**Kick-off: constant-pressure drive for domestic and small-building pumps**

Installers who fit booster pumps want steady water pressure from an ordinary single-phase supply. We will make a wall-mounted variable frequency drive that reads a pressure sensor and changes the pump's speed to hold the set pressure.

**Use**
- Supply 160 to 250 V, 50 Hz, from a 16 A circuit.
- Drives a 0.75 kW single-phase pump or a 1.5 kW, 220 V three-phase pump drawing up to 7 A.
- Sensor signal 4 to 20 mA or 0 to 10 V. The user sets the target on the front and reads target and actual pressure there. Keys and sensor wiring must be safely isolated from the mains.
- Runs for long spells at full load in pump rooms with air up to 40 °C. No outside surface may pass 85 °C.
- Protection IP54. Splashes and dust are normal.

**Fit**
- Our pump brackets have M4 holes in two columns 198 mm apart, three holes per column, 66.5 mm apart. The screws go in from the front.
- Room at the bracket: 250 mm wide, 190 mm high, 140 mm deep, cable entries included.
- At most 2.5 kg, so that one person can hold it up and screw it on.
- Mains and motor cables up to 11 mm thick, sensor cable up to 6 mm. A 100 N pull on a cable, in any direction, must do no damage.
- The installer must reach the terminals with ordinary hand tools, without removing the keypad or its wiring.

**Making it**
- 20,000 a year. This is a low-cost product sold against many others, so price decides most arguments.
- We are an electronics assembly shop. There is money for two mould tools and no more, and final assembly is by hand at benches.

Please come back with a layout, the main parts and a check against each point above.

---

## What the pump and the supply demand

At 250 V the rectified bus reaches 250 × √2 = 354 V, so the bus capacitors are rated at 400 V or more and the switching module at 600 V. A motor current of 7 A peaks at 7 × √2 = 9.9 A; an 18 A module covers that.

Losses at full load are about 60 W, an estimate still to be tested. In 40 °C air with an 85 °C limit, the cooling path may have at most (85 − 40) / 60 = 0.75 K/W. This and IP54 shape the product: 60 W must leave a box that air can't enter.

## Fins to the wall, electronics sealed in front

The heat sink is also the mounting plate. Its fins face the wall, which closes the channels into a duct, and a sealed plastic housing covers its flat face. Cooling air never enters the housing.

| Question | Chosen | Alternative | Why it loses |
|---|---|---|---|
| Moving the heat | Fan along the fins | Still air | At about 5 W/m²K it needs 60 / (5 × 45) = 0.27 m²; 21 fins of 32.5 × 160 mm give 0.22 m². Fins 7 mm deeper would fit, but add about 100 g and leave no reserve |
| Fan position | Outside the seal, in a notch in the fins | Inside, with vents | Vents give up IP54 |
| Making the sink | Extrusion | Die casting | Needs a third mould tool |
| Reaching the terminals | Separate cover beside the keypad | Whole front as a lid | The keypad and its lead would come off with it |
| Cable entries | Right wall, along the terminal opening's 116 mm side | Bottom wall | Three gland hexagons need 29 + 29 + 17 = 75 mm; the opening is 72 mm wide |

## A 40 mm fan sets the sink's depth

The fan stands on edge in the notch. From the sink's face to the wall: 1.5 mm of metal, 0.3 mm gap, 40 mm fan, 1.2 mm clearance. That makes 43 mm.

The fan's rated 15 m³/h would carry off 60 W with an air rise of about 13 K. With the fan I estimate 0.6 K/W, so the sink reaches 40 + 60 × 0.6 = 76 °C.

The base is 8 mm thick. Fins stand at 8 mm pitch, and every blind thread in the face sits over a fin. An M4 hole with its run-out is 7.9 mm deep, so the fin behind it keeps metal under the drill.

The flanges are 2.2 mm thick. A 100 N outward pull at the tip of a gland puts about 100 × 216 / 198 = 109 N on the near column of screws. If one screw takes it all, at 8 mm from the leg and over a 20 mm strip, bending stress is 109 × 8 / (20 × 2.2² / 6) = 54 MPa. A slanting pull also tips the drive, since the glands sit 67 mm from the wall; I estimate about 125 N on one screw at worst, or 62 MPa. The alloy yields at about 170 MPa.

## Hot parts under the board

Module and rectifier lie flat on the sink with thermal paste, under a power board on 9 mm spacers. The rectifier's top is at 7.6 mm, 1.4 mm below the board. The pins end 1.2 mm above it for soldering. Holes in the board let a screwdriver reach the module and rectifier screws.

Between the board's top and the display board's screw heads there are 55 mm for upright capacitors and the choke. This sets the housing's front at 80 mm from the sink's face.

Display and keys have a board of their own, on the isolated side. The sensor's signals reach it from the power board through the display lead, so the power board must keep them apart from the mains. The sink is bonded to earth by a 2.5 mm² lead on its own M4 screw.

## Two foam seals with hard stops

The rim gasket is 4 mm foam closed to 2.8 mm, a squeeze of 30%. The housing's four screw bosses touch the sink and set that gap. They stand outside the gasket, so no screw pierces the seal. The housing's rim laps 6.5 mm over the sink's 8 mm base and leaves the channels open.

The terminal cover closes a 3 mm gasket to 2 mm, again on stops. Its screws are up to 116 mm apart, so it has a 16 mm skirt against bending. A 20 mm deep rib stiffens the keypad side of its seat.

A flat overlay seals the keypad. The keys end 0.05 mm below it and travel 0.25 mm.

## Pieces and how they are made

| Piece | Material | Process | What it asks of the shape |
|---|---|---|---|
| Heat sink | Aluminium 6063-T6, black anodised | Extrude, saw, mill, drill and tap | Constant section, tapered fins, round roots; bare metal at the earth screw |
| Housing | PC-ABS V0 | Injection moulding | 2.5 mm body walls, 1.8 mm rim, 1.5° draft (0.6° on the rib); all gland holes in one wall, for one slide |
| Terminal cover | PC-ABS V0 | Injection moulding | 2.5 mm plate, 1.5 mm tapered skirt |
| Two gaskets | EPDM foam | Die cutting | Even thickness, webs over 2 mm |
| Overlay; lens; insulating sheet | PET; PC V0; PC V0 | Die cutting | Flat, self-adhesive overlay and sheet |
| Power and display boards | FR4 | Etched, assembled; power board varnished | Free rings round screws |

Bought: fan and guard, power module, 35 A rectifier, thermistor, key switches, two M20 glands and one M12, grommet, spacers, inserts, lugs and screws.

## Building it from the sink up

1. Solder module, rectifier and earth lead to the power board in a jig; varnish and test it.
2. Screw fan and guard to the sink, pass the lead through and fit its grommet.
3. Fit spacers, insulating sheet and thermistor, then apply paste.
4. Lower the power board, tighten module and rectifier, then the board. Fit the earth lug and plug in the fan and thermistor.
5. Fit inserts, display board, lens, overlay, glands and gaskets to the housing.
6. Plug in the display lead, screw the housing down, test, and close the terminal cover.

## Check against the brief

| Target | Verdict |
|---|---|
| 160 to 250 V, 16 A circuit | Partly missed: about 14 A at 220 V (estimate, to be tested), but full load at 160 V would take 14 × 220 / 160 = 19 A, so the drive slows the pump from 14 × 220 / 16 = 193 V down, to stay within 16 A. Before release the buyer must say: is less flow at such voltages acceptable, or is power factor correction worth its price and the stronger cooling that its own losses call for? |
| Both pumps, up to 7 A | Module rating suffices; to be tested |
| Pressure control, both sensor signals, target and actual pressure on the front | To be tested; the front has a display window and four keys |
| Isolation of keys and sensor | Keys on a separate board, sensor wiring by way of the power board; to be tested |
| 85 °C in 40 °C air | To be tested; estimate 76 °C for the sink. For long spells at full load, the capacitors' temperature and life in the sealed housing have still to be worked out |
| IP54 | To be tested; the fan, outside the seal, is itself rated IP54 |
| Bracket holes | Met: six 5 mm holes, columns 198 mm apart, holes 66.5 mm apart; at least 4.5 mm from each screw's axis to the nearest gland, where an M4 pan head needs 4 mm; the screwdriver needs a shaft of 120 mm or more to keep its handle clear of the housing |
| 250 × 190 × 140 mm | Met: 224 × 165 × 123 mm, glands and blanking pins included |
| 2.5 kg | Met by calculation: 2.15 kg |
| Cables 11 and 6 mm | Met: glands take 13 and 7 mm |
| 100 N cable pull | Flange holds by calculation; gland grip, housing wall and housing screws to be tested |
| Terminal access | Cover opens with a hex key and four M3 screws, and the keypad stays; wiring at the power board, 69 mm behind the front, to be tested |
| Two mould tools, bench assembly | Met: housing and cover; hand-fitted screws |
| Low cost at 20,000 a year | Not costed; parts, tools and bench time must be priced before release |

Weak spots, still open:
- The terminal cover bends between its screws. I expect the gasket's squeeze to fall from 33% at the screws to about 25% midway. If the IP54 test finds a leak there, the cover needs more screws or a deeper skirt.
- The fan feeds mainly the middle channels, and it sits outside the seal, so it must stand splashes itself: it is a type rated IP54, at a higher price than an unprotected one. Should it stop at full load, the sink could reach about 40 + 60 / (5 × 0.22) = 95 °C, so the drive slows the pump as far as it must to hold the thermistor at 80 °C, where still air carries off 5 × 0.22 × (80 − 40) = 44 W; to be tested with the fan unplugged.
- Changing the fan means taking the housing off, because its rim overlaps the fan's end and the fan's plug is inside. The buyer has yet to be asked whether that suits servicing.

The model has no power factor correction; should the buyer want it, its circuit and its cooling have still to be worked out.

design.py (build123d, millimetres) builds the pieces and their assembly, and ends with product, the parts list, where each made piece names the folder of its shop programs. Its other words: bodies: what moves as one, the first standing still; joins: how the copies of a body hold; joints: a tree, each at 0 in the pose drawn; after: joints that move first; cables: drawn only; order: each copy with the way it comes from, and how far; show: about six seconds of the product at work; stands: false if it is held, hung or bolted down; mounted: what a wall, door or bench holds; yearly: how many are made in a year; spec: the ratings, loads, sizes and flows of such a product; tools: tool points with their payload; harnesses: wires and cables with their ends, holds and runs, cut to length.

FILE: design.py
from math import asin, cos, degrees, hypot, radians, tan

from build123d import *

# Pieces are drawn as seen from the keypad: x right, y up, z out of the heat sink's face.

# Heat sink
SINK_W, SINK_L, SINK_H = 182, 160, 43
BASE = 8
LEG, FLANGE_SPAN, FLANGE_T = 3, 211, 2.2
FINS, FIN_PITCH, FIN_H, FIN_ROOT, FIN_TIP, ROOT_R = 21, 8, 32.5, 2.2, 1.3, 2.8
MOUNT_D, MOUNT_X, MOUNT_Y, MOUNT_RISE = 5, 198, 133, 3  # for M4 wall screws
MOUNTS = [(i * MOUNT_X / 2, MOUNT_RISE + j * MOUNT_Y / 2) for i in (-1, 1) for j in (-i, 0, i)]
NOTCH_W, NOTCH_DEEP, NOTCH_R = 45, 23.5, 5.5
NOTCH_WALL, POCKET_W, POCKET_H, POCKET_DEEP = 1.5, 24, 17, 14  # room under the fan for its lead and grommet
LEAD_D, GROMMET_D, GROMMET_LIP, GROMMET_BORE = 10, 13, 1.5, 2.7  # the hole passes the fan's JST XH plug
TAP_DEEP, FAN_TAP_DEEP = 6.8, 9.6  # blind threads, each over a fin
THREAD_PITCH = {3: 0.5, 4: 0.7}

# Fan and finger guard
FAN, FAN_T, FAN_PITCH, FAN_HOLE, FAN_BORE, FAN_HUB, FAN_RIB, BLADES = 40, 20, 32, 3.5, 37.4, 22, 2.8, 7
FAN_R, FAN_POST, FAN_OFF_WALL = 3.5, 5, 1.2
FAN_Y, FAN_Z = SINK_L / 2 - NOTCH_DEEP, FAN / 2 + FAN_OFF_WALL - SINK_H
LEAD = (0, FAN_Y - POCKET_DEEP / 2)
FAN_SCREWS = [(i * FAN_PITCH / 2, FAN_PITCH / 2) for i in (-1, 1)]
WIRE, BEND_R, EYE_ANGLE, OUTER_RING, INNER_RING = 1.2, 2.25, 290, 30, 15
CRANK_RISE, CRANK_ANGLE, CRANK_FOOT, RING_RISE = 1.8, 40, 3.1, 0.8
EYE_REACH = hypot(FAN_PITCH / 2, FAN_PITCH / 2)
LEG_SPLAY = degrees(asin(BEND_R / EYE_REACH))  # each leg runs tangent into its eye
LEG_REACH = EYE_REACH * cos(radians(LEG_SPLAY))

# Housing
WALL, DRAFT, INNER_R = 2.5, 1.5, 0.7
RIM_W, RIM_L, RIM_R, RIM_LAP, RIM_WALL, LEDGE = 188, 165, 4, 6.5, 1.8, 5.5  # clears the sink's extruded sides by 1, its sawn ends by 0.5
BODY_W, BODY_L, BODY_R, FRONT, FRONT_R = 181, 140, 7, 80, 1.2
RELIEF_DEEP = 1.2  # where the rim clears the guard
RELIEF_R = 3.1  # lets the fan screws out
GASKET_T, GASKET_GAP, GASKET_W, STOP_D, STOP_PLAY = 4, 2.8, 4, 8, 0.8  # squeezed 30%
SCREW_Y = 75.5
HOUSING_SCREWS = [(i * 8 * FIN_PITCH, j * SCREW_Y) for i in (-1, 1) for j in (-i, i)]
GLAND_Z, POWER_GLANDS, SENSOR_GLAND, GLAND_PLAY = 24, (-30, 22), 54.5, 0.3  # facing their terminals, clear of the wall screws' driver
# Glands by thread: thread behind the sealing ring, spanner, top of hexagon, height, thickest cable, locknut's spanner and thickness
GLANDS = {20: (9, 25, 6.5, 27, 13, 26, 6), 12: (8, 15, 5, 21, 7, 17, 5)}
GLAND_RING = 1
ENTRIES = [(20, y) for y in POWER_GLANDS] + [(12, SENSOR_GLAND)]

# Terminal cover
COVER_X, COVER_W, COVER_L, COVER_R, COVER_PLAY = 43, 86, 130, 3.5, 0.3
SEAT_W, OPENING_R, SEAL_T, SEAL_GAP, COVER_STOP_D = 7, 16, 3, 2, 6  # gasket squeezed by a third
SKIRT_T, SKIRT_H = 1.5, 16  # keeps the cover flat on its gasket
RIB_X, RIB_T, RIB_H, RIB_DRAFT = 5, 1.8, 20, 0.6  # keeps the seat flat under the gasket
LEAD_IN, PRY_W, PRY_DEEP = 0.6, 8, 2  # chamfers that guide the cover home, notch for a blade
SEAT_Z = FRONT - WALL - SEAL_GAP
COVER_SCREWS = [(i * (COVER_W / 2 - SEAT_W), j * (COVER_L / 2 - SEAT_W)) for i in (-1, 1) for j in (-1, 1)]
INSERT_D, INSERT_L = 4, 6  # heat-set insert M3

# Keypad and display
PANEL_X, OVERLAY_W, OVERLAY_L, OVERLAY_R, OVERLAY_T, OVERLAY_SINK = -46, 74, 90, 4, 0.15, 0.3
PCB_T, DISPLAY_W, DISPLAY_L = 1.6, 72, 76
KEY_H, KEY_BODY, KEY_D, KEY_TRAVEL, KEY_PLAY = 9.5, 3.5, 3.5, 0.25, 0.05
DISPLAY_Z = FRONT - OVERLAY_SINK - KEY_PLAY - KEY_H  # the board's parts side
DISPLAY_SCREWS = [(i * (DISPLAY_W / 2 - 5), j * (DISPLAY_L / 2 - 5)) for i in (-1, 1) for j in (-1, 1)]
DIGITS_Y, WINDOW_W, WINDOW_L = 18, 51.5, 20
LENS_W, LENS_L, LENS_R, LENS_T, LENS_PLAY = 57.5, 26, 2, 1, 0.2  # flush under the overlay
KEY_NAMES = ("run key", "down key", "up key", "save key")
KEYS, KEY_HOLE = [(17 * (i - 1.5), -21) for i in range(4)], 13
LAMPS, LAMP_HOLE = [(i * 24, 2) for i in (-1, 1)], 4  # running, fault
DISPLAY_LEAD = {"+24V": "red", "0V": "black", "RX": "white", "TX": "yellow", "FAN": "orange",
                "SENSOR_V": "grey", "SENSOR_5V": "blue", "SENSOR_MA": "violet", "LOOP": "brown"}
BOSS_D, PILOT_D, PILOT_DEEP = 6, 2.3, 7.6

# Power stage
POWER_W, POWER_L, POWER_AT = 135, 128, (-17.5, 0)
FILM_T, SPACER_H, PASTE_T = 0.5, 9, 0.1
SPACERS = [(fin * FIN_PITCH, y) for fin, y in ((-7, 0), (-10, -32), (-10, 32), (4, 59), (5, -10.5), (4, -59))]
EARTH = (10 * FIN_PITCH, -3)
EARTH_PAD = (38, EARTH[1], 3)
MODULE, MODULE_W, MODULE_L, MODULE_T, MODULE_PITCH, MODULE_SHIFT = (FIN_PITCH, 12), 22, 44.4, 5.4, 39.4, 0.85  # package SDIP-25L
MODULE_SCREWS = [(MODULE[0], MODULE[1] + i * MODULE_PITCH / 2) for i in (-1, 1)]
SIGNAL_PINS = [(-11.77, y) for y in (20.85, 18.5, 14.9, 12.55, 10.2, 6.6, 4.25, 0.65, -1.7, -4.05, -7.65, -10, -13.6, -15.95, -18.3, -20.65)]
POWER_PINS = [(13.46, y) for y in (-20.6, -15.9, -11.2, -6.5, 0, 6.5, 11.2, 15.9, 20.6)]
BRIDGE, BRIDGE_W, BRIDGE_T, BRIDGE_HOLE = (-3 * FIN_PITCH, -41), 28.6, 7.5, 5.2  # package GBPC-W
BRIDGE_PINS = [(2.35, -9.05), (9.05, 9.05), (-9.05, 9.05), (-9.05, -9.05)]
PIN_H, SIGNAL_DRILL, POWER_DRILL, BRIDGE_DRILL = 11.7, 1.1, 1.5, 1.3
THERMISTOR = (-2 * FIN_PITCH, 16)  # on the sink, beside the module
THERMISTOR_LEAD = (THERMISTOR[0], -7.5)
ACCESS = [(*p, 7.5) for p in MODULE_SCREWS] + [(*BRIDGE, 9.5)]  # holes in the board for screws and washers
LEAD_HOLES = [(*LEAD, GROMMET_D + 1), (*THERMISTOR_LEAD, 8)]  # and for plugs
LUG_T, LUG_L, LUG_BARREL = 0.8, 14, 4
M3_WASHER, M4_WASHER = (3.2, 7, 0.5), (4.3, 9, 0.8)
M3_LOCK_WASHER, LOCK_WASHER = (3.1, 6.2, 0.8), (4.1, 7.6, 0.9)  # split rings, pressed flat

UP, DOWN = (Align.CENTER, Align.CENTER, Align.MIN), (Align.CENTER, Align.CENTER, Align.MAX)
FAN_SEAT = Plane((0, FAN_Y, FAN_Z), (-1, 0, 0), (0, 1, 0)).location


def gland_seat(y):
    """On the housing's right wall, z outward."""
    return Pos(BODY_W / 2 - (GLAND_Z - GASKET_GAP) * tan(radians(DRAFT)), y, GLAND_Z) * Rot(0, 90 - DRAFT, 0)


def drafted(width, length, radius, start, end, x=0, blend=0):
    """A rounded block that narrows from z = start to z = end, where its edge is blended."""
    with BuildPart() as block:
        with BuildSketch(Plane((x, 0, start))):
            RectangleRounded(width, length, radius)
        extrude(amount=end - start)
        sides = block.faces().filter_by(Axis.Z, reverse=True)
        draft(sides, Plane.XY.offset(start), DRAFT if end > start else -DRAFT)
        if blend:
            fillet(block.edges().group_by(Axis.Z)[-1 if end > start else 0], blend)
    return block.part


def tapped(d, depth):
    """A blind thread with its tap drill's run-out, as the sizes of a counterbore."""
    return (d - THREAD_PITCH[d]) / 2, d / 2, depth, depth + 1.55 * THREAD_PITCH[d]


def sink_profile(skim=0):
    """The extruded section; skim is the stock on its face."""
    inner, tip = SINK_W / 2 - LEG, -BASE - FIN_H
    with BuildSketch() as profile:
        Polygon((0, skim), (0, -BASE), (inner, -BASE), (inner, -SINK_H), (FLANGE_SPAN / 2, -SINK_H),
                (FLANGE_SPAN / 2, FLANGE_T - SINK_H), (SINK_W / 2, FLANGE_T - SINK_H), (SINK_W / 2, skim), align=None)
        mirror(about=Plane.YZ)
        with GridLocations(FIN_PITCH, 0, FINS, 1):
            Polygon((-FIN_ROOT / 2, -BASE), (-FIN_TIP / 2, tip), (FIN_TIP / 2, tip), (FIN_ROOT / 2, -BASE), align=None)
        fillet(profile.vertices().group_by(Axis.Y)[-2], ROOT_R)
        fillet(profile.vertices().group_by(Axis.Y)[0].sort_by(Axis.X)[1:3], 1)
        fillet([v for v in profile.vertices() if abs(v.Y - tip) < 0.01 or v.Y < tip and abs(v.X) > SINK_W / 2 - 0.01], 0.4)
    return profile.sketch


def make_heat_sink():
    with BuildPart() as sink:
        with BuildSketch(Plane.XZ):
            add(sink_profile())
        extrude(amount=SINK_L / 2, both=True)
        with BuildSketch(Plane.XZ.offset(-FAN_Y)):
            with Locations((0, -NOTCH_WALL - SINK_H)):
                RectangleRounded(NOTCH_W, 2 * SINK_H, NOTCH_R)
        extrude(amount=-NOTCH_DEEP, mode=Mode.SUBTRACT)
        with BuildSketch(Plane.XZ.offset(-FAN_Y)):
            with Locations((0, -NOTCH_WALL - POCKET_H / 2)):
                RectangleRounded(POCKET_W, POCKET_H, NOTCH_R)
        extrude(amount=POCKET_DEEP, mode=Mode.SUBTRACT)
        with Locations(FAN_SEAT), Locations(*FAN_SCREWS):
            CounterBoreHole(*tapped(3, FAN_TAP_DEEP))
        with Locations(*SPACERS, *MODULE_SCREWS, THERMISTOR):
            CounterBoreHole(*tapped(3, TAP_DEEP))
        with Locations(*HOUSING_SCREWS, BRIDGE, EARTH):
            CounterBoreHole(*tapped(4, TAP_DEEP))
        with Locations(LEAD):
            Hole(LEAD_D / 2, BASE)
        with Locations(*MOUNTS):
            Hole(MOUNT_D / 2)
    return sink.part


def rim_relief():
    with BuildPart() as relief:
        with BuildSketch(Plane.XZ.offset(-SINK_L / 2)):
            with Locations((0, -RIM_LAP)):
                Rectangle(FAN_PITCH, 2 * RELIEF_DEEP)
            with Locations((0, FAN_Z)), Locations(*FAN_SCREWS):
                Circle(RELIEF_R)
        extrude(amount=-2 * WALL)
    return relief.part


def gland_pins():
    """The gland holes M20 and M12, from the wall's inside outward along x."""
    with BuildPart() as pins:
        with BuildSketch(Plane.YZ):
            for d, y in ENTRIES:
                with Locations((y, GLAND_Z)):
                    Circle((d + GLAND_PLAY) / 2)
        extrude(amount=RIM_W / 2 + 10)
        split(bisect_by=Plane(gland_seat(0)).offset(-WALL))
    return pins.part


def make_housing():
    seat_w, seat_l, seat_r = COVER_W + 2 * COVER_PLAY, COVER_L + 2 * COVER_PLAY, COVER_R + COVER_PLAY
    with BuildPart() as room:
        add(drafted(BODY_W - 2 * WALL, BODY_L - 2 * WALL, BODY_R - WALL, GASKET_GAP, FRONT - WALL, blend=INNER_R))
        add(drafted(2 * (seat_w + 0.6 * WALL), RIM_L, 1, FRONT, SEAT_Z - WALL, COVER_X + seat_w / 2), mode=Mode.SUBTRACT)
        # Rib under the keypad's side of the cover's seat, from wall to wall through its two bosses
        with BuildSketch(Plane((RIB_X, 0, SEAT_Z - WALL))):
            Rectangle(RIB_T, BODY_L)
        extrude(amount=-RIB_H, taper=RIB_DRAFT, mode=Mode.SUBTRACT)
        fillet(room.edges(Select.LAST).filter_by(Axis.Y).group_by(Axis.Z)[-1], INNER_R)
        add(drafted(RIM_W - 2 * RIM_WALL, RIM_L - 2 * RIM_WALL, 1, -RIM_LAP, GASKET_GAP, blend=INNER_R))
    with BuildPart() as housing:
        add(drafted(RIM_W, RIM_L, RIM_R, -RIM_LAP, LEDGE, blend=FRONT_R))
        add(drafted(BODY_W, BODY_L, BODY_R, GASKET_GAP, FRONT, blend=FRONT_R))
        fillet(housing.edges(Select.NEW), INNER_R)
        add(room.part, mode=Mode.SUBTRACT)
        add(rim_relief(), mode=Mode.SUBTRACT)
        # Screw bosses, which are the gasket's stops
        with Locations(*HOUSING_SCREWS):
            Cylinder(STOP_D / 2, GASKET_GAP, align=UP)
            Hole(4.5 / 2, LEDGE)
        # Seat of the terminal cover, with bosses for its inserts
        add(drafted(seat_w, seat_l, seat_r, FRONT, SEAT_Z, COVER_X, INNER_R), mode=Mode.SUBTRACT)
        chamfer(housing.faces().sort_by(Axis.Z)[-1].inner_wires()[0].edges(), LEAD_IN)
        with BuildSketch(Plane((COVER_X, 0, SEAT_Z))):
            RectangleRounded(COVER_W - 2 * SEAT_W, COVER_L - 2 * SEAT_W, OPENING_R)
        extrude(amount=-WALL, mode=Mode.SUBTRACT)
        with Locations((COVER_X, 0, SEAT_Z)), Locations(*COVER_SCREWS):
            Cone(INSERT_D, INSERT_D + 0.2, INSERT_L + 3, align=DOWN)
            Hole(INSERT_D / 2, INSERT_L + 1)
        # Keypad: recesses for overlay and lens, window, holes and bosses
        add(drafted(OVERLAY_W + 0.6, OVERLAY_L + 0.6, OVERLAY_R, FRONT, FRONT - OVERLAY_SINK, PANEL_X), mode=Mode.SUBTRACT)
        with BuildSketch(Plane((PANEL_X, DIGITS_Y, FRONT - OVERLAY_SINK))):
            RectangleRounded(LENS_W + 2 * LENS_PLAY, LENS_L + 2 * LENS_PLAY, LENS_R)
        extrude(amount=-LENS_T, mode=Mode.SUBTRACT)
        with BuildSketch(Plane((PANEL_X, 0, FRONT))):
            with Locations((0, DIGITS_Y)):
                RectangleRounded(WINDOW_W, WINDOW_L, 0.8)
            with Locations(*KEYS):
                Circle(KEY_HOLE / 2)
            with Locations(*LAMPS):
                Circle(LAMP_HOLE / 2)
        extrude(amount=-WALL, mode=Mode.SUBTRACT)
        with Locations((PANEL_X, 0, DISPLAY_Z)), Locations(*DISPLAY_SCREWS):
            Cone(BOSS_D / 2, BOSS_D / 2 + 0.15, FRONT - WALL - DISPLAY_Z, align=UP)
            Hole(PILOT_D / 2, PILOT_DEEP)
        add(gland_pins(), mode=Mode.SUBTRACT)
    return housing.part


def make_terminal_cover():
    skirt = COVER_W - 2 * SEAT_W - 1, COVER_L - 2 * SEAT_W - 1, OPENING_R
    with BuildPart() as cover:
        add(drafted(COVER_W, COVER_L, COVER_R, 0, WALL, blend=0.5))
        with Locations(*COVER_SCREWS):
            Cylinder(COVER_STOP_D / 2, SEAL_GAP, align=DOWN)  # stops, which bear on the inserts
        fillet([root.edge() for root in cover.faces().filter_by(Axis.Z).sort_by(Axis.Z)[-2].inner_wires()], INNER_R)
        with BuildSketch():
            RectangleRounded(*skirt)
        extrude(amount=-SKIRT_H, taper=0.6)
        chamfer(cover.edges().group_by(Axis.Z)[0], LEAD_IN)
        with BuildSketch():
            RectangleRounded(*skirt)
            offset(amount=-SKIRT_T)
        extrude(amount=-SKIRT_H, taper=-0.6, mode=Mode.SUBTRACT)
        with Locations((0, 0, WALL)), Locations(*COVER_SCREWS):
            CounterSinkHole(3.4 / 2, 6.72 / 2, counter_sink_angle=90)  # ISO 10642 M3
        with BuildSketch(Plane((0, -COVER_L / 2, 0))):
            RectangleRounded(PRY_W, 2 * PRY_DEEP, 1)
        extrude(amount=WALL, taper=-DRAFT, mode=Mode.SUBTRACT)
    return cover.part


def make_rim_gasket():
    length = 2 * SCREW_Y - STOP_D - 2 * STOP_PLAY
    with BuildPart() as gasket:
        with BuildSketch():
            RectangleRounded(SINK_W, length, BODY_R)
            RectangleRounded(SINK_W - 2 * GASKET_W, length - 2 * GASKET_W, BODY_R - GASKET_W, mode=Mode.SUBTRACT)
        extrude(amount=GASKET_T)
    return gasket.part


def make_cover_gasket():
    with BuildPart() as gasket:
        with BuildSketch():
            RectangleRounded(COVER_W - 1, COVER_L - 1, COVER_R)
            RectangleRounded(COVER_W - 2 * SEAT_W, COVER_L - 2 * SEAT_W, OPENING_R, mode=Mode.SUBTRACT)
            with Locations(*COVER_SCREWS):
                Circle(COVER_STOP_D / 2 + INNER_R / 2, mode=Mode.SUBTRACT)
        extrude(amount=SEAL_T)
    return gasket.part


def make_overlay():
    with BuildPart() as overlay:
        with BuildSketch():
            RectangleRounded(OVERLAY_W, OVERLAY_L, OVERLAY_R)
        extrude(amount=OVERLAY_T)
    return overlay.part


def make_lens():
    with BuildPart() as lens:
        with BuildSketch():
            RectangleRounded(LENS_W, LENS_L, LENS_R)
        extrude(amount=LENS_T)
    return lens.part


def make_insulating_sheet():
    with BuildPart() as sheet:
        with BuildSketch():
            with Locations(POWER_AT):
                RectangleRounded(POWER_W + 2, POWER_L + 2, 2)
            with Locations(MODULE), Locations((MODULE_SHIFT, 0)):
                RectangleRounded(MODULE_W + 2, MODULE_L + 2, 1, mode=Mode.SUBTRACT)
            with Locations(BRIDGE):
                RectangleRounded(BRIDGE_W + 2, BRIDGE_W + 2, 1, mode=Mode.SUBTRACT)
            with Locations(THERMISTOR), Locations((0, -LUG_L / 2)):
                SlotCenterToCenter(LUG_L, 10, rotation=90, mode=Mode.SUBTRACT)
            with Locations(LEAD):
                Circle(GROMMET_D / 2 + 1, mode=Mode.SUBTRACT)
            with Locations(*SPACERS):
                Circle(7.5 / 2, mode=Mode.SUBTRACT)  # the spacers bear on metal
        extrude(amount=FILM_T)
    return sheet.part


def make_power_board():
    with BuildPart() as board:
        with BuildSketch():
            with Locations(POWER_AT):
                Rectangle(POWER_W, POWER_L)
            for x, y, d in [*ACCESS, *LEAD_HOLES, EARTH_PAD] + [(*p, 3.2) for p in SPACERS]:
                with Locations((x, y)):
                    Circle(d / 2, mode=Mode.SUBTRACT)
            for part, pins, d in ((MODULE, SIGNAL_PINS, SIGNAL_DRILL), (MODULE, POWER_PINS, POWER_DRILL), (BRIDGE, BRIDGE_PINS, BRIDGE_DRILL)):
                with Locations(part), Locations(*pins):
                    Circle(d / 2, mode=Mode.SUBTRACT)
        extrude(amount=PCB_T)
    return board.part


def make_display_board():
    with BuildPart() as board:
        Box(DISPLAY_W, DISPLAY_L, PCB_T, align=UP)
        with Locations(*DISPLAY_SCREWS):
            Hole(3.2 / 2)
    return board.part


def guard_leg():
    """A V of wire, cranked down to an eye at each end."""
    way = Vector(1, 0, 0).rotate(Axis.Z, 45 + LEG_SPLAY)
    knee, rise = LEG_REACH - CRANK_FOOT, Vector(0, 0, CRANK_RISE)
    half = [way * (knee - CRANK_RISE / tan(radians(CRANK_ANGLE))) + rise, way * knee, way * LEG_REACH]
    with BuildPart() as leg:
        with BuildLine() as path:
            FilletPolyline(*[(p.X, -p.Y, p.Z) for p in half[::-1]], rise, *half, radius=BEND_R)
            mirror(JernArc(half[-1], way, BEND_R, -EYE_ANGLE), Plane.XZ)
        with BuildSketch(Plane(path.wire() @ 0, z_dir=path.wire() % 0)):
            Circle(WIRE / 2)
        sweep(path=path.wire())
    return leg.part


def make_finger_guard():
    leg = guard_leg()
    with BuildPart() as guard:
        with PolarLocations(0, 2):
            add(leg)
        with Locations((0, 0, RING_RISE)):
            for diameter in (OUTER_RING, INNER_RING):
                Torus(diameter / 2, WIRE / 2)
    return guard.part


def make_fan_frame():
    with BuildPart() as frame:
        with BuildSketch(*[Plane.XY.offset(i * (FAN_T - FAN_RIB) / 2) for i in range(3)]):
            RectangleRounded(FAN, FAN, FAN_R)
        extrude(amount=FAN_RIB)
        with BuildSketch():
            Circle(FAN / 2 + 0.7)
            with GridLocations(FAN_PITCH, FAN_PITCH, 2, 2):
                Circle(FAN_HOLE / 2 + 0.8)
            with GridLocations(FAN - FAN_POST, FAN - FAN_POST, 2, 2):
                Rectangle(FAN_POST, FAN_POST)
            RectangleRounded(FAN, FAN, FAN_R, mode=Mode.INTERSECT)
        extrude(amount=FAN_T)
        with Locations((0, 0, FAN_T)):
            CounterSinkHole(FAN_BORE / 2, FAN / 2 - 0.3, counter_sink_angle=50)
        with GridLocations(FAN_PITCH, FAN_PITCH, 2, 2):
            Hole(FAN_HOLE / 2)
        with BuildSketch():
            Circle(FAN_HUB / 2)
            with PolarLocations(FAN_BORE / 4 + 0.5, 3, 90):
                Rectangle(FAN_BORE / 2, 3)
        extrude(amount=FAN_RIB)
    return frame.part


def make_fan_rotor():
    tall = FAN_T - FAN_RIB - 1
    with BuildPart() as rotor:
        with Locations((0, 0, (FAN_T + FAN_RIB) / 2)):
            with PolarLocations(FAN_BORE / 3, BLADES), Locations(Rot(-35, 0, 0)):
                Box(FAN_BORE / 3, 0.8, tall)
            Cylinder(FAN_BORE / 2 - 0.6, tall, mode=Mode.INTERSECT)
            Cylinder(FAN_HUB / 2, tall)
        fillet(rotor.edges().group_by(Axis.Z)[-1], 0.8)
    return rotor.part


def module_base(height):
    with BuildPart() as base:
        with BuildSketch():
            with Locations((MODULE_SHIFT, 0)):
                Rectangle(MODULE_W, MODULE_L)
            with GridLocations(0, MODULE_L, 1, 2):
                SlotCenterToCenter(MODULE_L - MODULE_PITCH, 3.4, rotation=90, mode=Mode.SUBTRACT)
        extrude(amount=height)
    return base.part


def make_power_module():
    with BuildPart() as module:
        add(module_base(MODULE_T))
        for pins, width, inward in ((SIGNAL_PINS, 0.5, Align.MIN), (POWER_PINS, 1, Align.MAX)):
            with Locations((0, 0, MODULE_T - 2)), Locations(*pins):
                Box(2, width, 0.5, align=(inward, Align.CENTER, Align.MIN))
                Box(0.5, width, PIN_H - MODULE_T + 2, align=UP)
    return module.part


def bridge_base(height):
    with BuildPart() as base:
        with BuildSketch():
            RectangleRounded(BRIDGE_W, BRIDGE_W, 2)
            Circle(BRIDGE_HOLE / 2, mode=Mode.SUBTRACT)
        extrude(amount=height)
    return base.part


def make_bridge():
    with BuildPart() as bridge:
        add(bridge_base(BRIDGE_T))
        with Locations(*BRIDGE_PINS):
            Cylinder(0.5, PIN_H, align=UP)
    return bridge.part


def make_key_switch():
    with BuildPart() as switch:
        Box(6, 6, KEY_BODY, align=UP)
        with GridLocations(0, 4.5, 1, 2):
            Box(9, 0.7, 0.3, align=UP)
        with Locations((0, 0, KEY_BODY)):
            Hole(KEY_D / 2 + 0.1, 1 + KEY_TRAVEL)
    return switch.part


def make_key_button():
    with BuildPart() as button:
        with Locations((0, 0, KEY_H)):
            Cylinder(KEY_D / 2, KEY_H - KEY_BODY + 1, align=DOWN)
    return button.part


def make_gland(d):
    """Body, seal and dome nut as one"""
    thread, spanner, hexagon, height, cable = GLANDS[d][:5]
    with BuildPart() as gland:
        with Locations((0, 0, GLAND_RING)):
            Cylinder(0.48 * spanner, height - GLAND_RING, align=UP)
            fillet(gland.edges().group_by(Axis.Z)[-1], spanner / 5)
            Cylinder(d / 2, thread + GLAND_RING, align=DOWN)
        for low, high in ((GLAND_RING, hexagon), (hexagon + 1, 0.64 * height)):
            with BuildSketch(Plane.XY.offset(low)):
                RegularPolygon(spanner / 2, 6, major_radius=False)
            extrude(amount=high - low)
        Hole(cable / 2)
    return gland.part


def make_gland_plug(d):
    """Seals the gland until its cable is fitted."""
    hexagon, height, cable = GLANDS[d][2:5]
    with BuildPart() as plug:
        with Locations((0, 0, height)):
            Cylinder(cable / 2, height - hexagon, align=DOWN)
            Cylinder(cable / 2 + 1, 1.5, align=UP)
    return plug.part


def make_locknut(d):
    spanner, thick = GLANDS[d][5:]
    with BuildPart() as nut:
        with BuildSketch():
            RegularPolygon(spanner / 2, 6, major_radius=False)
            Circle(d / 2, mode=Mode.SUBTRACT)
        extrude(amount=-thick)
    return nut.part


def make_grommet():
    """Its slit is pressed shut in the hole and is not drawn"""
    with BuildPart() as grommet:
        with Locations((0, 0, 0), (0, 0, -NOTCH_WALL - GROMMET_LIP)):
            Cylinder(GROMMET_D / 2, GROMMET_LIP, align=UP)
        fillet(grommet.edges(), 0.6)
        Cylinder(LEAD_D / 2, NOTCH_WALL, align=DOWN)
        Hole(GROMMET_BORE / 2)
    return grommet.part


def make_spacer():
    with BuildPart() as spacer:
        with BuildSketch():
            RegularPolygon(5.5 / 2, 6, major_radius=False, rotation=30)
            Circle(3 / 2, mode=Mode.SUBTRACT)
        extrude(amount=SPACER_H)
        with Locations((0, 0, -6)):
            Cylinder(3 / 2, SPACER_H, align=UP)
    return spacer.part


def make_lug(d, potted=False):
    """A ring lug for a screw of size d; the thermistor is potted in the barrel of one."""
    with BuildPart() as lug:
        with BuildSketch():
            Circle(4)
            Rectangle(LUG_BARREL, LUG_L, align=(Align.CENTER, Align.MIN))
            Circle((d + 0.3) / 2, mode=Mode.SUBTRACT)
        extrude(amount=LUG_T)
        with BuildSketch(Plane.XZ.offset(-LUG_L)), Locations((0, (LUG_BARREL + LUG_T) / 2)):
            Circle(LUG_BARREL / 2)
            if not potted:
                Circle(LUG_BARREL / 2 - LUG_T, mode=Mode.SUBTRACT)
        extrude(amount=6)
    return lug.part


def make_ring(bore, outside, thick):
    """A washer, sealing ring or insert."""
    with BuildPart() as ring:
        Cylinder(outside / 2, abs(thick), align=UP if thick > 0 else DOWN)
        Hole(bore / 2)
    return ring.part


def make_pan_screw(d, length):
    head, high = {2.9: (5.5, 2.4), 3: (5.6, 2.4), 4: (8, 3.1)}[d]
    with BuildPart() as screw:
        Cylinder(head / 2, high, align=UP)
        fillet(screw.edges().group_by(Axis.Z)[-1], high / 2)
        Cylinder(d / 2, length, align=DOWN)
        with BuildSketch(Plane.XY.offset(high)):
            Rectangle(d, d / 4)
            Rectangle(d / 4, d)
        extrude(amount=-high / 2, mode=Mode.SUBTRACT)
    return screw.part


def make_cover_screw():
    with BuildPart() as screw:
        Cone(3 / 2, 6.72 / 2, 1.86, align=DOWN)
        Cylinder(3 / 2, 8, align=DOWN)
        with BuildSketch():
            RegularPolygon(1, 6, major_radius=False)
        extrude(amount=-1.2, mode=Mode.SUBTRACT)
    return screw.part


FACE = Plane((0, SINK_H, RIM_L / 2), (-1, 0, 0), (0, 1, 0)).location  # the heat sink's face in the product


def at(x=0, y=0, z=0):
    return FACE * Pos(x, y, z)


if __name__ == "__main__":
    fan, guard = FACE * FAN_SEAT, FACE * FAN_SEAT * Pos(0, 0, FAN_T + WIRE / 2)
    panel, seat = at(PANEL_X, 0, DISPLAY_Z), at(COVER_X, 0, SEAT_Z)
    entries, sensor_entry = [FACE * gland_seat(y) for y in POWER_GLANDS], FACE * gland_seat(SENSOR_GLAND)
    behind_wall = Pos(0, 0, -WALL)
    assembly = Compound(children=[
        at() * make_heat_sink(),  # Heat sink-1
        at(*LEAD) * make_grommet(),  # Grommet-1
        fan * make_fan_frame(),  # Fan frame-1
        fan * make_fan_rotor(),  # Fan rotor-1
        guard * make_finger_guard(),  # Finger guard-1
        *[guard * Pos(*p, WIRE / 2) * make_pan_screw(3, 30) for p in FAN_SCREWS],  # Fan screw
        at() * make_insulating_sheet(),  # Insulating sheet-1
        *[at(*p) * make_spacer() for p in SPACERS],  # Spacer
        at(*THERMISTOR) * Rot(0, 0, 180) * make_lug(3, potted=True),  # Thermistor-1
        at(*THERMISTOR, LUG_T) * make_pan_screw(3, 6),  # Thermistor screw-1
        at(*MODULE) * module_base(PASTE_T),  # Module paste-1
        at(*MODULE, PASTE_T) * make_power_module(),  # Power module-1
        *[at(*p, PASTE_T + MODULE_T) * make_ring(*M3_WASHER) for p in MODULE_SCREWS],  # Module washer
        *[at(*p, PASTE_T + MODULE_T + M3_WASHER[2]) * make_ring(*M3_LOCK_WASHER) for p in MODULE_SCREWS],  # Module lock washer
        *[at(*p, PASTE_T + MODULE_T + M3_WASHER[2] + M3_LOCK_WASHER[2]) * make_pan_screw(3, 12) for p in MODULE_SCREWS],  # Module screw
        at(*BRIDGE) * bridge_base(PASTE_T),  # Bridge paste-1
        at(*BRIDGE, PASTE_T) * make_bridge(),  # Bridge rectifier-1
        at(*BRIDGE, PASTE_T + BRIDGE_T) * make_ring(*M4_WASHER),  # Washer-1
        at(*BRIDGE, PASTE_T + BRIDGE_T + M4_WASHER[2]) * make_ring(*LOCK_WASHER),  # Lock washer-1
        at(*BRIDGE, PASTE_T + BRIDGE_T + M4_WASHER[2] + LOCK_WASHER[2]) * make_pan_screw(4, 14),  # Bridge screw-1
        at(z=SPACER_H) * make_power_board(),  # Power board-1
        *[at(*p, SPACER_H + PCB_T) * make_pan_screw(3, 6) for p in SPACERS],  # Board screw
        at(*EARTH) * Rot(0, 0, 90) * make_lug(4),  # Earth lug-1
        at(*EARTH, LUG_T) * make_ring(*M4_WASHER),  # Washer-2
        at(*EARTH, LUG_T + M4_WASHER[2]) * make_ring(*LOCK_WASHER),  # Lock washer-2
        at(*EARTH, LUG_T + M4_WASHER[2] + LOCK_WASHER[2]) * make_pan_screw(4, 8),  # Earth screw-1
        at() * make_rim_gasket(),  # Rim gasket-1
        at() * make_housing(),  # Housing-1
        *[at(*p, LEDGE) * make_ring(*M4_WASHER) for p in HOUSING_SCREWS],  # Washer
        *[at(*p, LEDGE + M4_WASHER[2]) * make_pan_screw(4, 12) for p in HOUSING_SCREWS],  # Housing screw
        panel * Pos(0, 0, -PCB_T) * make_display_board(),  # Display board-1
        *[panel * Pos(*p) * make_key_switch() for p in KEYS],  # Key switch
        *[panel * Pos(*p) * make_key_button() for p in KEYS],  # Key button
        *[panel * Pos(*p, -PCB_T) * Rot(180, 0, 0) * make_pan_screw(2.9, 8) for p in DISPLAY_SCREWS],  # Display screw
        at(PANEL_X, DIGITS_Y, FRONT - OVERLAY_SINK - LENS_T) * make_lens(),  # Lens-1
        at(PANEL_X, 0, FRONT - OVERLAY_SINK) * make_overlay(),  # Overlay-1
        *[e * make_gland(20) for e in entries],  # Power gland
        *[e * make_ring(20, GLANDS[20][1], GLAND_RING) for e in entries],  # Power gland ring
        *[e * make_gland_plug(20) for e in entries],  # Power gland blank
        *[e * behind_wall * make_locknut(20) for e in entries],  # Power gland locknut
        sensor_entry * make_gland(12),  # Sensor gland-1
        sensor_entry * make_ring(12, GLANDS[12][1], GLAND_RING),  # Sensor gland ring-1
        sensor_entry * make_gland_plug(12),  # Sensor gland blank-1
        sensor_entry * behind_wall * make_locknut(12),  # Sensor gland locknut-1
        *[seat * Pos(*p) * make_ring(3, INSERT_D, -INSERT_L) for p in COVER_SCREWS],  # Insert
        seat * make_cover_gasket(),  # Cover gasket-1
        seat * Pos(0, 0, SEAL_GAP) * make_terminal_cover(),  # Terminal cover-1
        *[seat * Pos(*p, SEAL_GAP + WALL) * make_cover_screw() for p in COVER_SCREWS],  # Cover screw
    ])


def copies(name, count, first=1):
    return [f"{name}-{first + i}" for i in range(count)]


def put(names, way, travel=40):
    return {"put": names, "from": list(way), "travel": travel}


def thread(male, d, pitch, start, end):
    return {"male": male, "d": d, "pitch": pitch, "from": [0, 0, start], "to": [0, 0, end]}


def gland_pieces(name, d):
    unit = {"bought": f"nylon cable gland M{d} x 1.5 with blanking pin, IP68", "material": "PA6", "finish": "black plastic"}
    return {name: unit | {"threads": [thread(True, d, 1.5, GLAND_RING, -GLANDS[d][0])]},
            f"{name} ring": unit | {"material": "rubber", "finish": "black rubber"},  # drawn as squeezed by the locknut
            f"{name} blank": unit,
            f"{name} locknut": unit | {"threads": [thread(False, d, 1.5, 0, -GLANDS[d][6])]}}


AHEAD, BEHIND, ABOVE = (0, 1, 0), (0, -1, 0), (0, 0, 1)
OUTWARD = Plane(FACE * gland_seat(0)).z_dir
GLAND_COPIES = (("Power gland", 1), ("Power gland", 2), ("Sensor gland", 1))
FAN_UNIT = {"bought": "axial fan 40 x 40 x 20, IP54, ribbed frame, 24 V 1.2 W, 15 m3/h, jacketed lead with plug", "material": "PBT-GF30"}
KEY_UNIT = {"bought": "tactile switch 6 x 6 x 9.5, surface mount, 1.6 N", "material": "PA6", "finish": "black plastic"}
PASTE = {"bought": "thermal paste 3 W/mK, film of 0.1 mm", "material": "silicone", "finish": "white plastic"}

product = {
    "name": "Single-phase constant-pressure pump drive, 1.5 kW",
    "yearly": 20000,
    "pieces": {
        "Heat sink": {"folder": "heat_sink", "material": "aluminium 6063-T6", "finish": "black anodised"},
        "Housing": {"folder": "housing", "material": "PC-ABS V0", "finish": "#303032 plastic"},
        "Terminal cover": {"folder": "terminal_cover", "material": "PC-ABS V0", "finish": "#303032 plastic"},
        "Rim gasket": {"folder": "rim_gasket", "material": "foam", "finish": "black rubber"},  # both gaskets: soft closed-cell EPDM, 35 kPa
        "Cover gasket": {"folder": "cover_gasket", "material": "foam", "finish": "black rubber"},
        "Overlay": {"folder": "overlay", "material": "PET", "finish": "clear"},
        "Lens": {"folder": "lens", "material": "PC V0", "finish": "clear"},
        "Insulating sheet": {"folder": "insulating_sheet", "material": "PC V0", "finish": "white plastic"},
        "Power board": {"folder": "power_board", "material": "FR4", "finish": "green plastic"},
        "Display board": {"folder": "display_board", "material": "FR4", "finish": "green plastic"},
        "Finger guard": {"bought": "wire finger guard for a 40 mm fan, eyes on a 32 mm square", "material": "mild steel S235", "finish": "chrome"},
        "Fan frame": FAN_UNIT | {"finish": "#303032 plastic", "grams": 17},
        "Fan rotor": FAN_UNIT | {"finish": "dark grey plastic", "grams": 11},
        "Power module": {"bought": "intelligent power module 600 V 18 A, SDIP-25L", "material": "epoxy", "finish": "black plastic", "grams": 14},
        "Bridge rectifier": {"bought": "bridge rectifier 1000 V 35 A, GBPC-W", "material": "epoxy", "finish": "black plastic", "grams": 16},
        "Thermistor": {"bought": "NTC thermistor 10k in a ring lug M3, insulated for 2.7 kV, with lead and plug", "material": "copper", "finish": "tin"},
        "Module paste": PASTE,
        "Bridge paste": PASTE,
        "Key switch": KEY_UNIT,
        "Key button": KEY_UNIT,
        **gland_pieces("Power gland", 20),
        **gland_pieces("Sensor gland", 12),
        "Grommet": {"bought": "slit rubber sealing grommet for a 10 mm hole, 1.5 mm panel, 3 mm cable", "material": "rubber", "finish": "black rubber"},
        "Spacer": {"bought": "male-female hexagon standoff M3 x 9 + 6, 5.5 across flats, brass", "material": "brass", "finish": "brass",
                   "threads": [thread(True, 3, 0.5, 0, -6), thread(False, 3, 0.5, SPACER_H, SPACER_H - 6)]},
        "Earth lug": {"bought": "crimp ring lug M4, 2.5 mm2", "material": "copper", "finish": "tin"},
        "Lock washer": {"bought": "spring lock washer M4, DIN 127 B, 4.1 x 7.6 x 0.9", "material": "zinc steel", "finish": "zinc steel"},
        "Module lock washer": {"bought": "spring lock washer M3, DIN 127 B, 3.1 x 6.2 x 0.8", "material": "zinc steel", "finish": "zinc steel"},
        "Washer": {"bought": "ISO7089 M4"},
        "Module washer": {"bought": "ISO7089 M3"},
        "Insert": {"bought": "INSERT M3x6"},
        # Fan, board, thermistor and housing screws and the spacers have a locking patch, drawn as plain thread
        "Fan screw": {"bought": "ISO7045 M3x30", "finish": "chrome"},
        "Module screw": {"bought": "ISO7045 M3x12"},
        "Bridge screw": {"bought": "ISO7045 M4x14"},
        "Board screw": {"bought": "ISO7045 M3x6"},
        "Thermistor screw": {"bought": "ISO7045 M3x6"},
        "Earth screw": {"bought": "ISO7045 M4x8"},
        "Housing screw": {"bought": "ISO7045 M4x12"},
        "Display screw": {"bought": "TAPPING 2.9x8"},
        "Cover screw": {"bought": "ISO10642 M3x8"},
    },
    "bodies": {"frame": ["Heat sink-1"], "rotor": ["Fan rotor-1"],
               **{key: [f"Key button-{i + 1}"] for i, key in enumerate(KEY_NAMES)}},
    "joins": [
        *[[part, "Power board-1", "solder"] for part in ("Power module-1", "Bridge rectifier-1")],
        *[[key, "Display board-1", "solder"] for key in copies("Key switch", 4)],
        *[[insert, "Housing-1", "press"] for insert in copies("Insert", 4)],  # knurled and melted in
        *[[f"{name} blank-{i}", f"{name}-{i}", "press"] for name, i in GLAND_COPIES],  # clamped by the rubber seal under the dome nut
        # Overlay, gaskets and insulating sheet are cut from stock that is self-adhesive on one face
        *[[sheet, "Housing-1", "glue"] for sheet in ("Overlay-1", "Rim gasket-1", "Cover gasket-1")],
        ["Overlay-1", "Lens-1", "glue"],
        ["Insulating sheet-1", "Heat sink-1", "glue"],
    ],
    "joints": [
        {"name": "fan", "type": "hinge", "on": "frame", "moves": "rotor", "at": (FACE * FAN_SEAT).position, "axis": ABOVE},
        *[{"name": key, "type": "slide", "on": "frame", "moves": key, "at": at(PANEL_X + x, y, DISPLAY_Z + KEY_H).position,
           "axis": BEHIND, "range": [0, KEY_TRAVEL]} for key, (x, y) in zip(KEY_NAMES, KEYS)],
    ],
    "order": [
        # Module and bridge are soldered in a jig that stands for the sink; the stage is then varnished and tested
        {"group": "power stage", "steps": [{"put": ["Power board-1"]}, put(["Power module-1", "Bridge rectifier-1"], BEHIND)]},
        {"put": ["Heat sink-1"]},
        *[put(names, ABOVE) for names in (["Fan frame-1", "Fan rotor-1"], ["Finger guard-1"], copies("Fan screw", 2))],
        *[put(names, AHEAD) for names in (
            ["Grommet-1"], copies("Spacer", 6), ["Insulating sheet-1"], ["Thermistor-1"], ["Thermistor screw-1"], ["Module paste-1", "Bridge paste-1"],
            ["@power stage"], [*copies("Module washer", 2), "Washer-1"], [*copies("Module lock washer", 2), "Lock washer-1"],
            [*copies("Module screw", 2), "Bridge screw-1"], copies("Board screw", 6), ["Earth lug-1"], ["Washer-2"], ["Lock washer-2"], ["Earth screw-1"])],
        {"group": "keypad", "steps": [{"put": ["Display board-1"]}, put(copies("Key switch", 4) + copies("Key button", 4), AHEAD)]},
        {"group": "housing", "steps": [
            {"put": ["Housing-1"]},
            put(copies("Insert", 4), AHEAD),
            put(["@keypad"], BEHIND, 100),
            put(copies("Display screw", 4), BEHIND, 100),
            put(["Lens-1"], AHEAD),
            put(["Overlay-1", "Cover gasket-1"], AHEAD),
            *[put([f"{name}{part}-{i}" for part in ("", " ring", " blank")], OUTWARD) for name, i in GLAND_COPIES],
            *[{"put": [f"{name} locknut-{i}"], "path": [OUTWARD * -15, Vector(BEHIND) * 70]} for name, i in GLAND_COPIES],
            put(["Rim gasket-1"], BEHIND)]},
        *[put(names, AHEAD, 100) for names in (
            ["@housing"], copies("Washer", 4, 3), copies("Housing screw", 4), ["Terminal cover-1"], copies("Cover screw", 4))],
    ],
    "harnesses": [  # the installer brings the mains, motor and sensor cables
        {"name": "Fan lead", "after": "Fan frame-1",  # from the motor's flange, through the pocket under it
         "ends": {"fan": {"on": "Fan frame-1", "by": "lead", "at": at(0, FAN_Y, FAN_Z + FAN_HUB / 3).position, "out": [0, 1, -1], "row": [-1, 0, 0], "pitch": 1.2},
                  "plug": {"board": "Power board-1", "ref": "J4", "after": "Board screw-6"}},
         "runs": [["fan", 85, at(*LEAD, -NOTCH_WALL).position, at(*LEAD, 2 * SPACER_H).position, "plug"]],
         "cables": [{"kind": "2x0.08 cable", "d": 3, "from": "fan", "to": "plug",  # its round jacket stretches the grommet's bore
                     "cores": [["+24V", "1", "1", "red", 0.05], ["FAN_LOW", "2", "2", "black", 0.05]]}]},
        {"name": "Thermistor lead", "after": "Thermistor-1",
         "ends": {"lug": {"on": "Thermistor-1", "by": "lead", "out": [0, 0, -1], "row": [1, 0, 0], "pitch": 1.5,
                          "at": at(THERMISTOR[0], THERMISTOR[1] - LUG_L, (LUG_BARREL + LUG_T) / 2).position},
                  "plug": {"board": "Power board-1", "ref": "J8", "after": "Board screw-6"}},
         "runs": [["lug", 55, at(*THERMISTOR_LEAD, SPACER_H).position, at(*THERMISTOR_LEAD, 2 * SPACER_H).position, "plug"]],
         "wires": [[net, f"lug.{pin}", f"plug.{pin}", "AWG26 black PTFE 600 V"] for pin, net in enumerate(("HEAT", "GND"), 1)]},
        {"name": "Earth lead", "after": "Power board-1",  # soldered with the board's other parts
         "ends": {"pad": {"board": "Power board-1", "ref": "J7", "out": AHEAD},
                  "lug": {"on": "Heat sink-1", "drawn": "Earth lug-1", "by": "ring M4", "out": [1, 0, 0], "after": "Earth lug-1",
                          "at": at(EARTH[0] - LUG_L, EARTH[1], (LUG_BARREL + LUG_T) / 2).position}},
         "runs": [["pad", 85, "lug"]],
         "wires": [["PE", "pad.1", "lug.1", "2.5 mm2 green-yellow"]]},
        {"name": "Display lead", "after": "Earth screw-1",
         "ends": {"power": {"board": "Power board-1", "ref": "J5"}, "display": {"board": "Display board-1", "ref": "J1"}},
         "runs": [{"via": ["power", 140, "display"], "cover": "grey sleeve"}],
         "wires": [[net, f"power.{pin}", f"display.{pin}", f"AWG26 {colour}", 0.1] for pin, (net, colour) in enumerate(DISPLAY_LEAD.items(), 1)]},
    ],
    "show": [
        {"light": True, "seconds": 0.6},
        *[{"move": {key: to}, "seconds": 0.25} for key in ("up key", "save key", "run key") for to in (KEY_TRAVEL, 0)],
        {"move": {"fan": 2880}, "seconds": 4, "steady": True},
    ],
    "stands": False,
    "mounted": ["Heat sink-1"],
    "spec": {
        "volts": 220, "amps": 14, "hz": 50, "watts": 1500, "ka": 1.5, "watts_lost": 60, "cooling": "forced air", "ip": "IP54", "grams": 2150,
        "size": [None, SINK_H + FRONT, RIM_L],
        "mates": [*[["Housing-1", f"gland hole M{d}", (FACE * gland_seat(y)).position, OUTWARD] for d, y in ENTRIES],
                  ["Heat sink-1", f"holes {MOUNT_X} x {MOUNT_Y}"]],
        "swap": {"pull": AHEAD, "grip": "Housing-1", "release": "six wall screws", "live": False, "tools": True},
    },
}
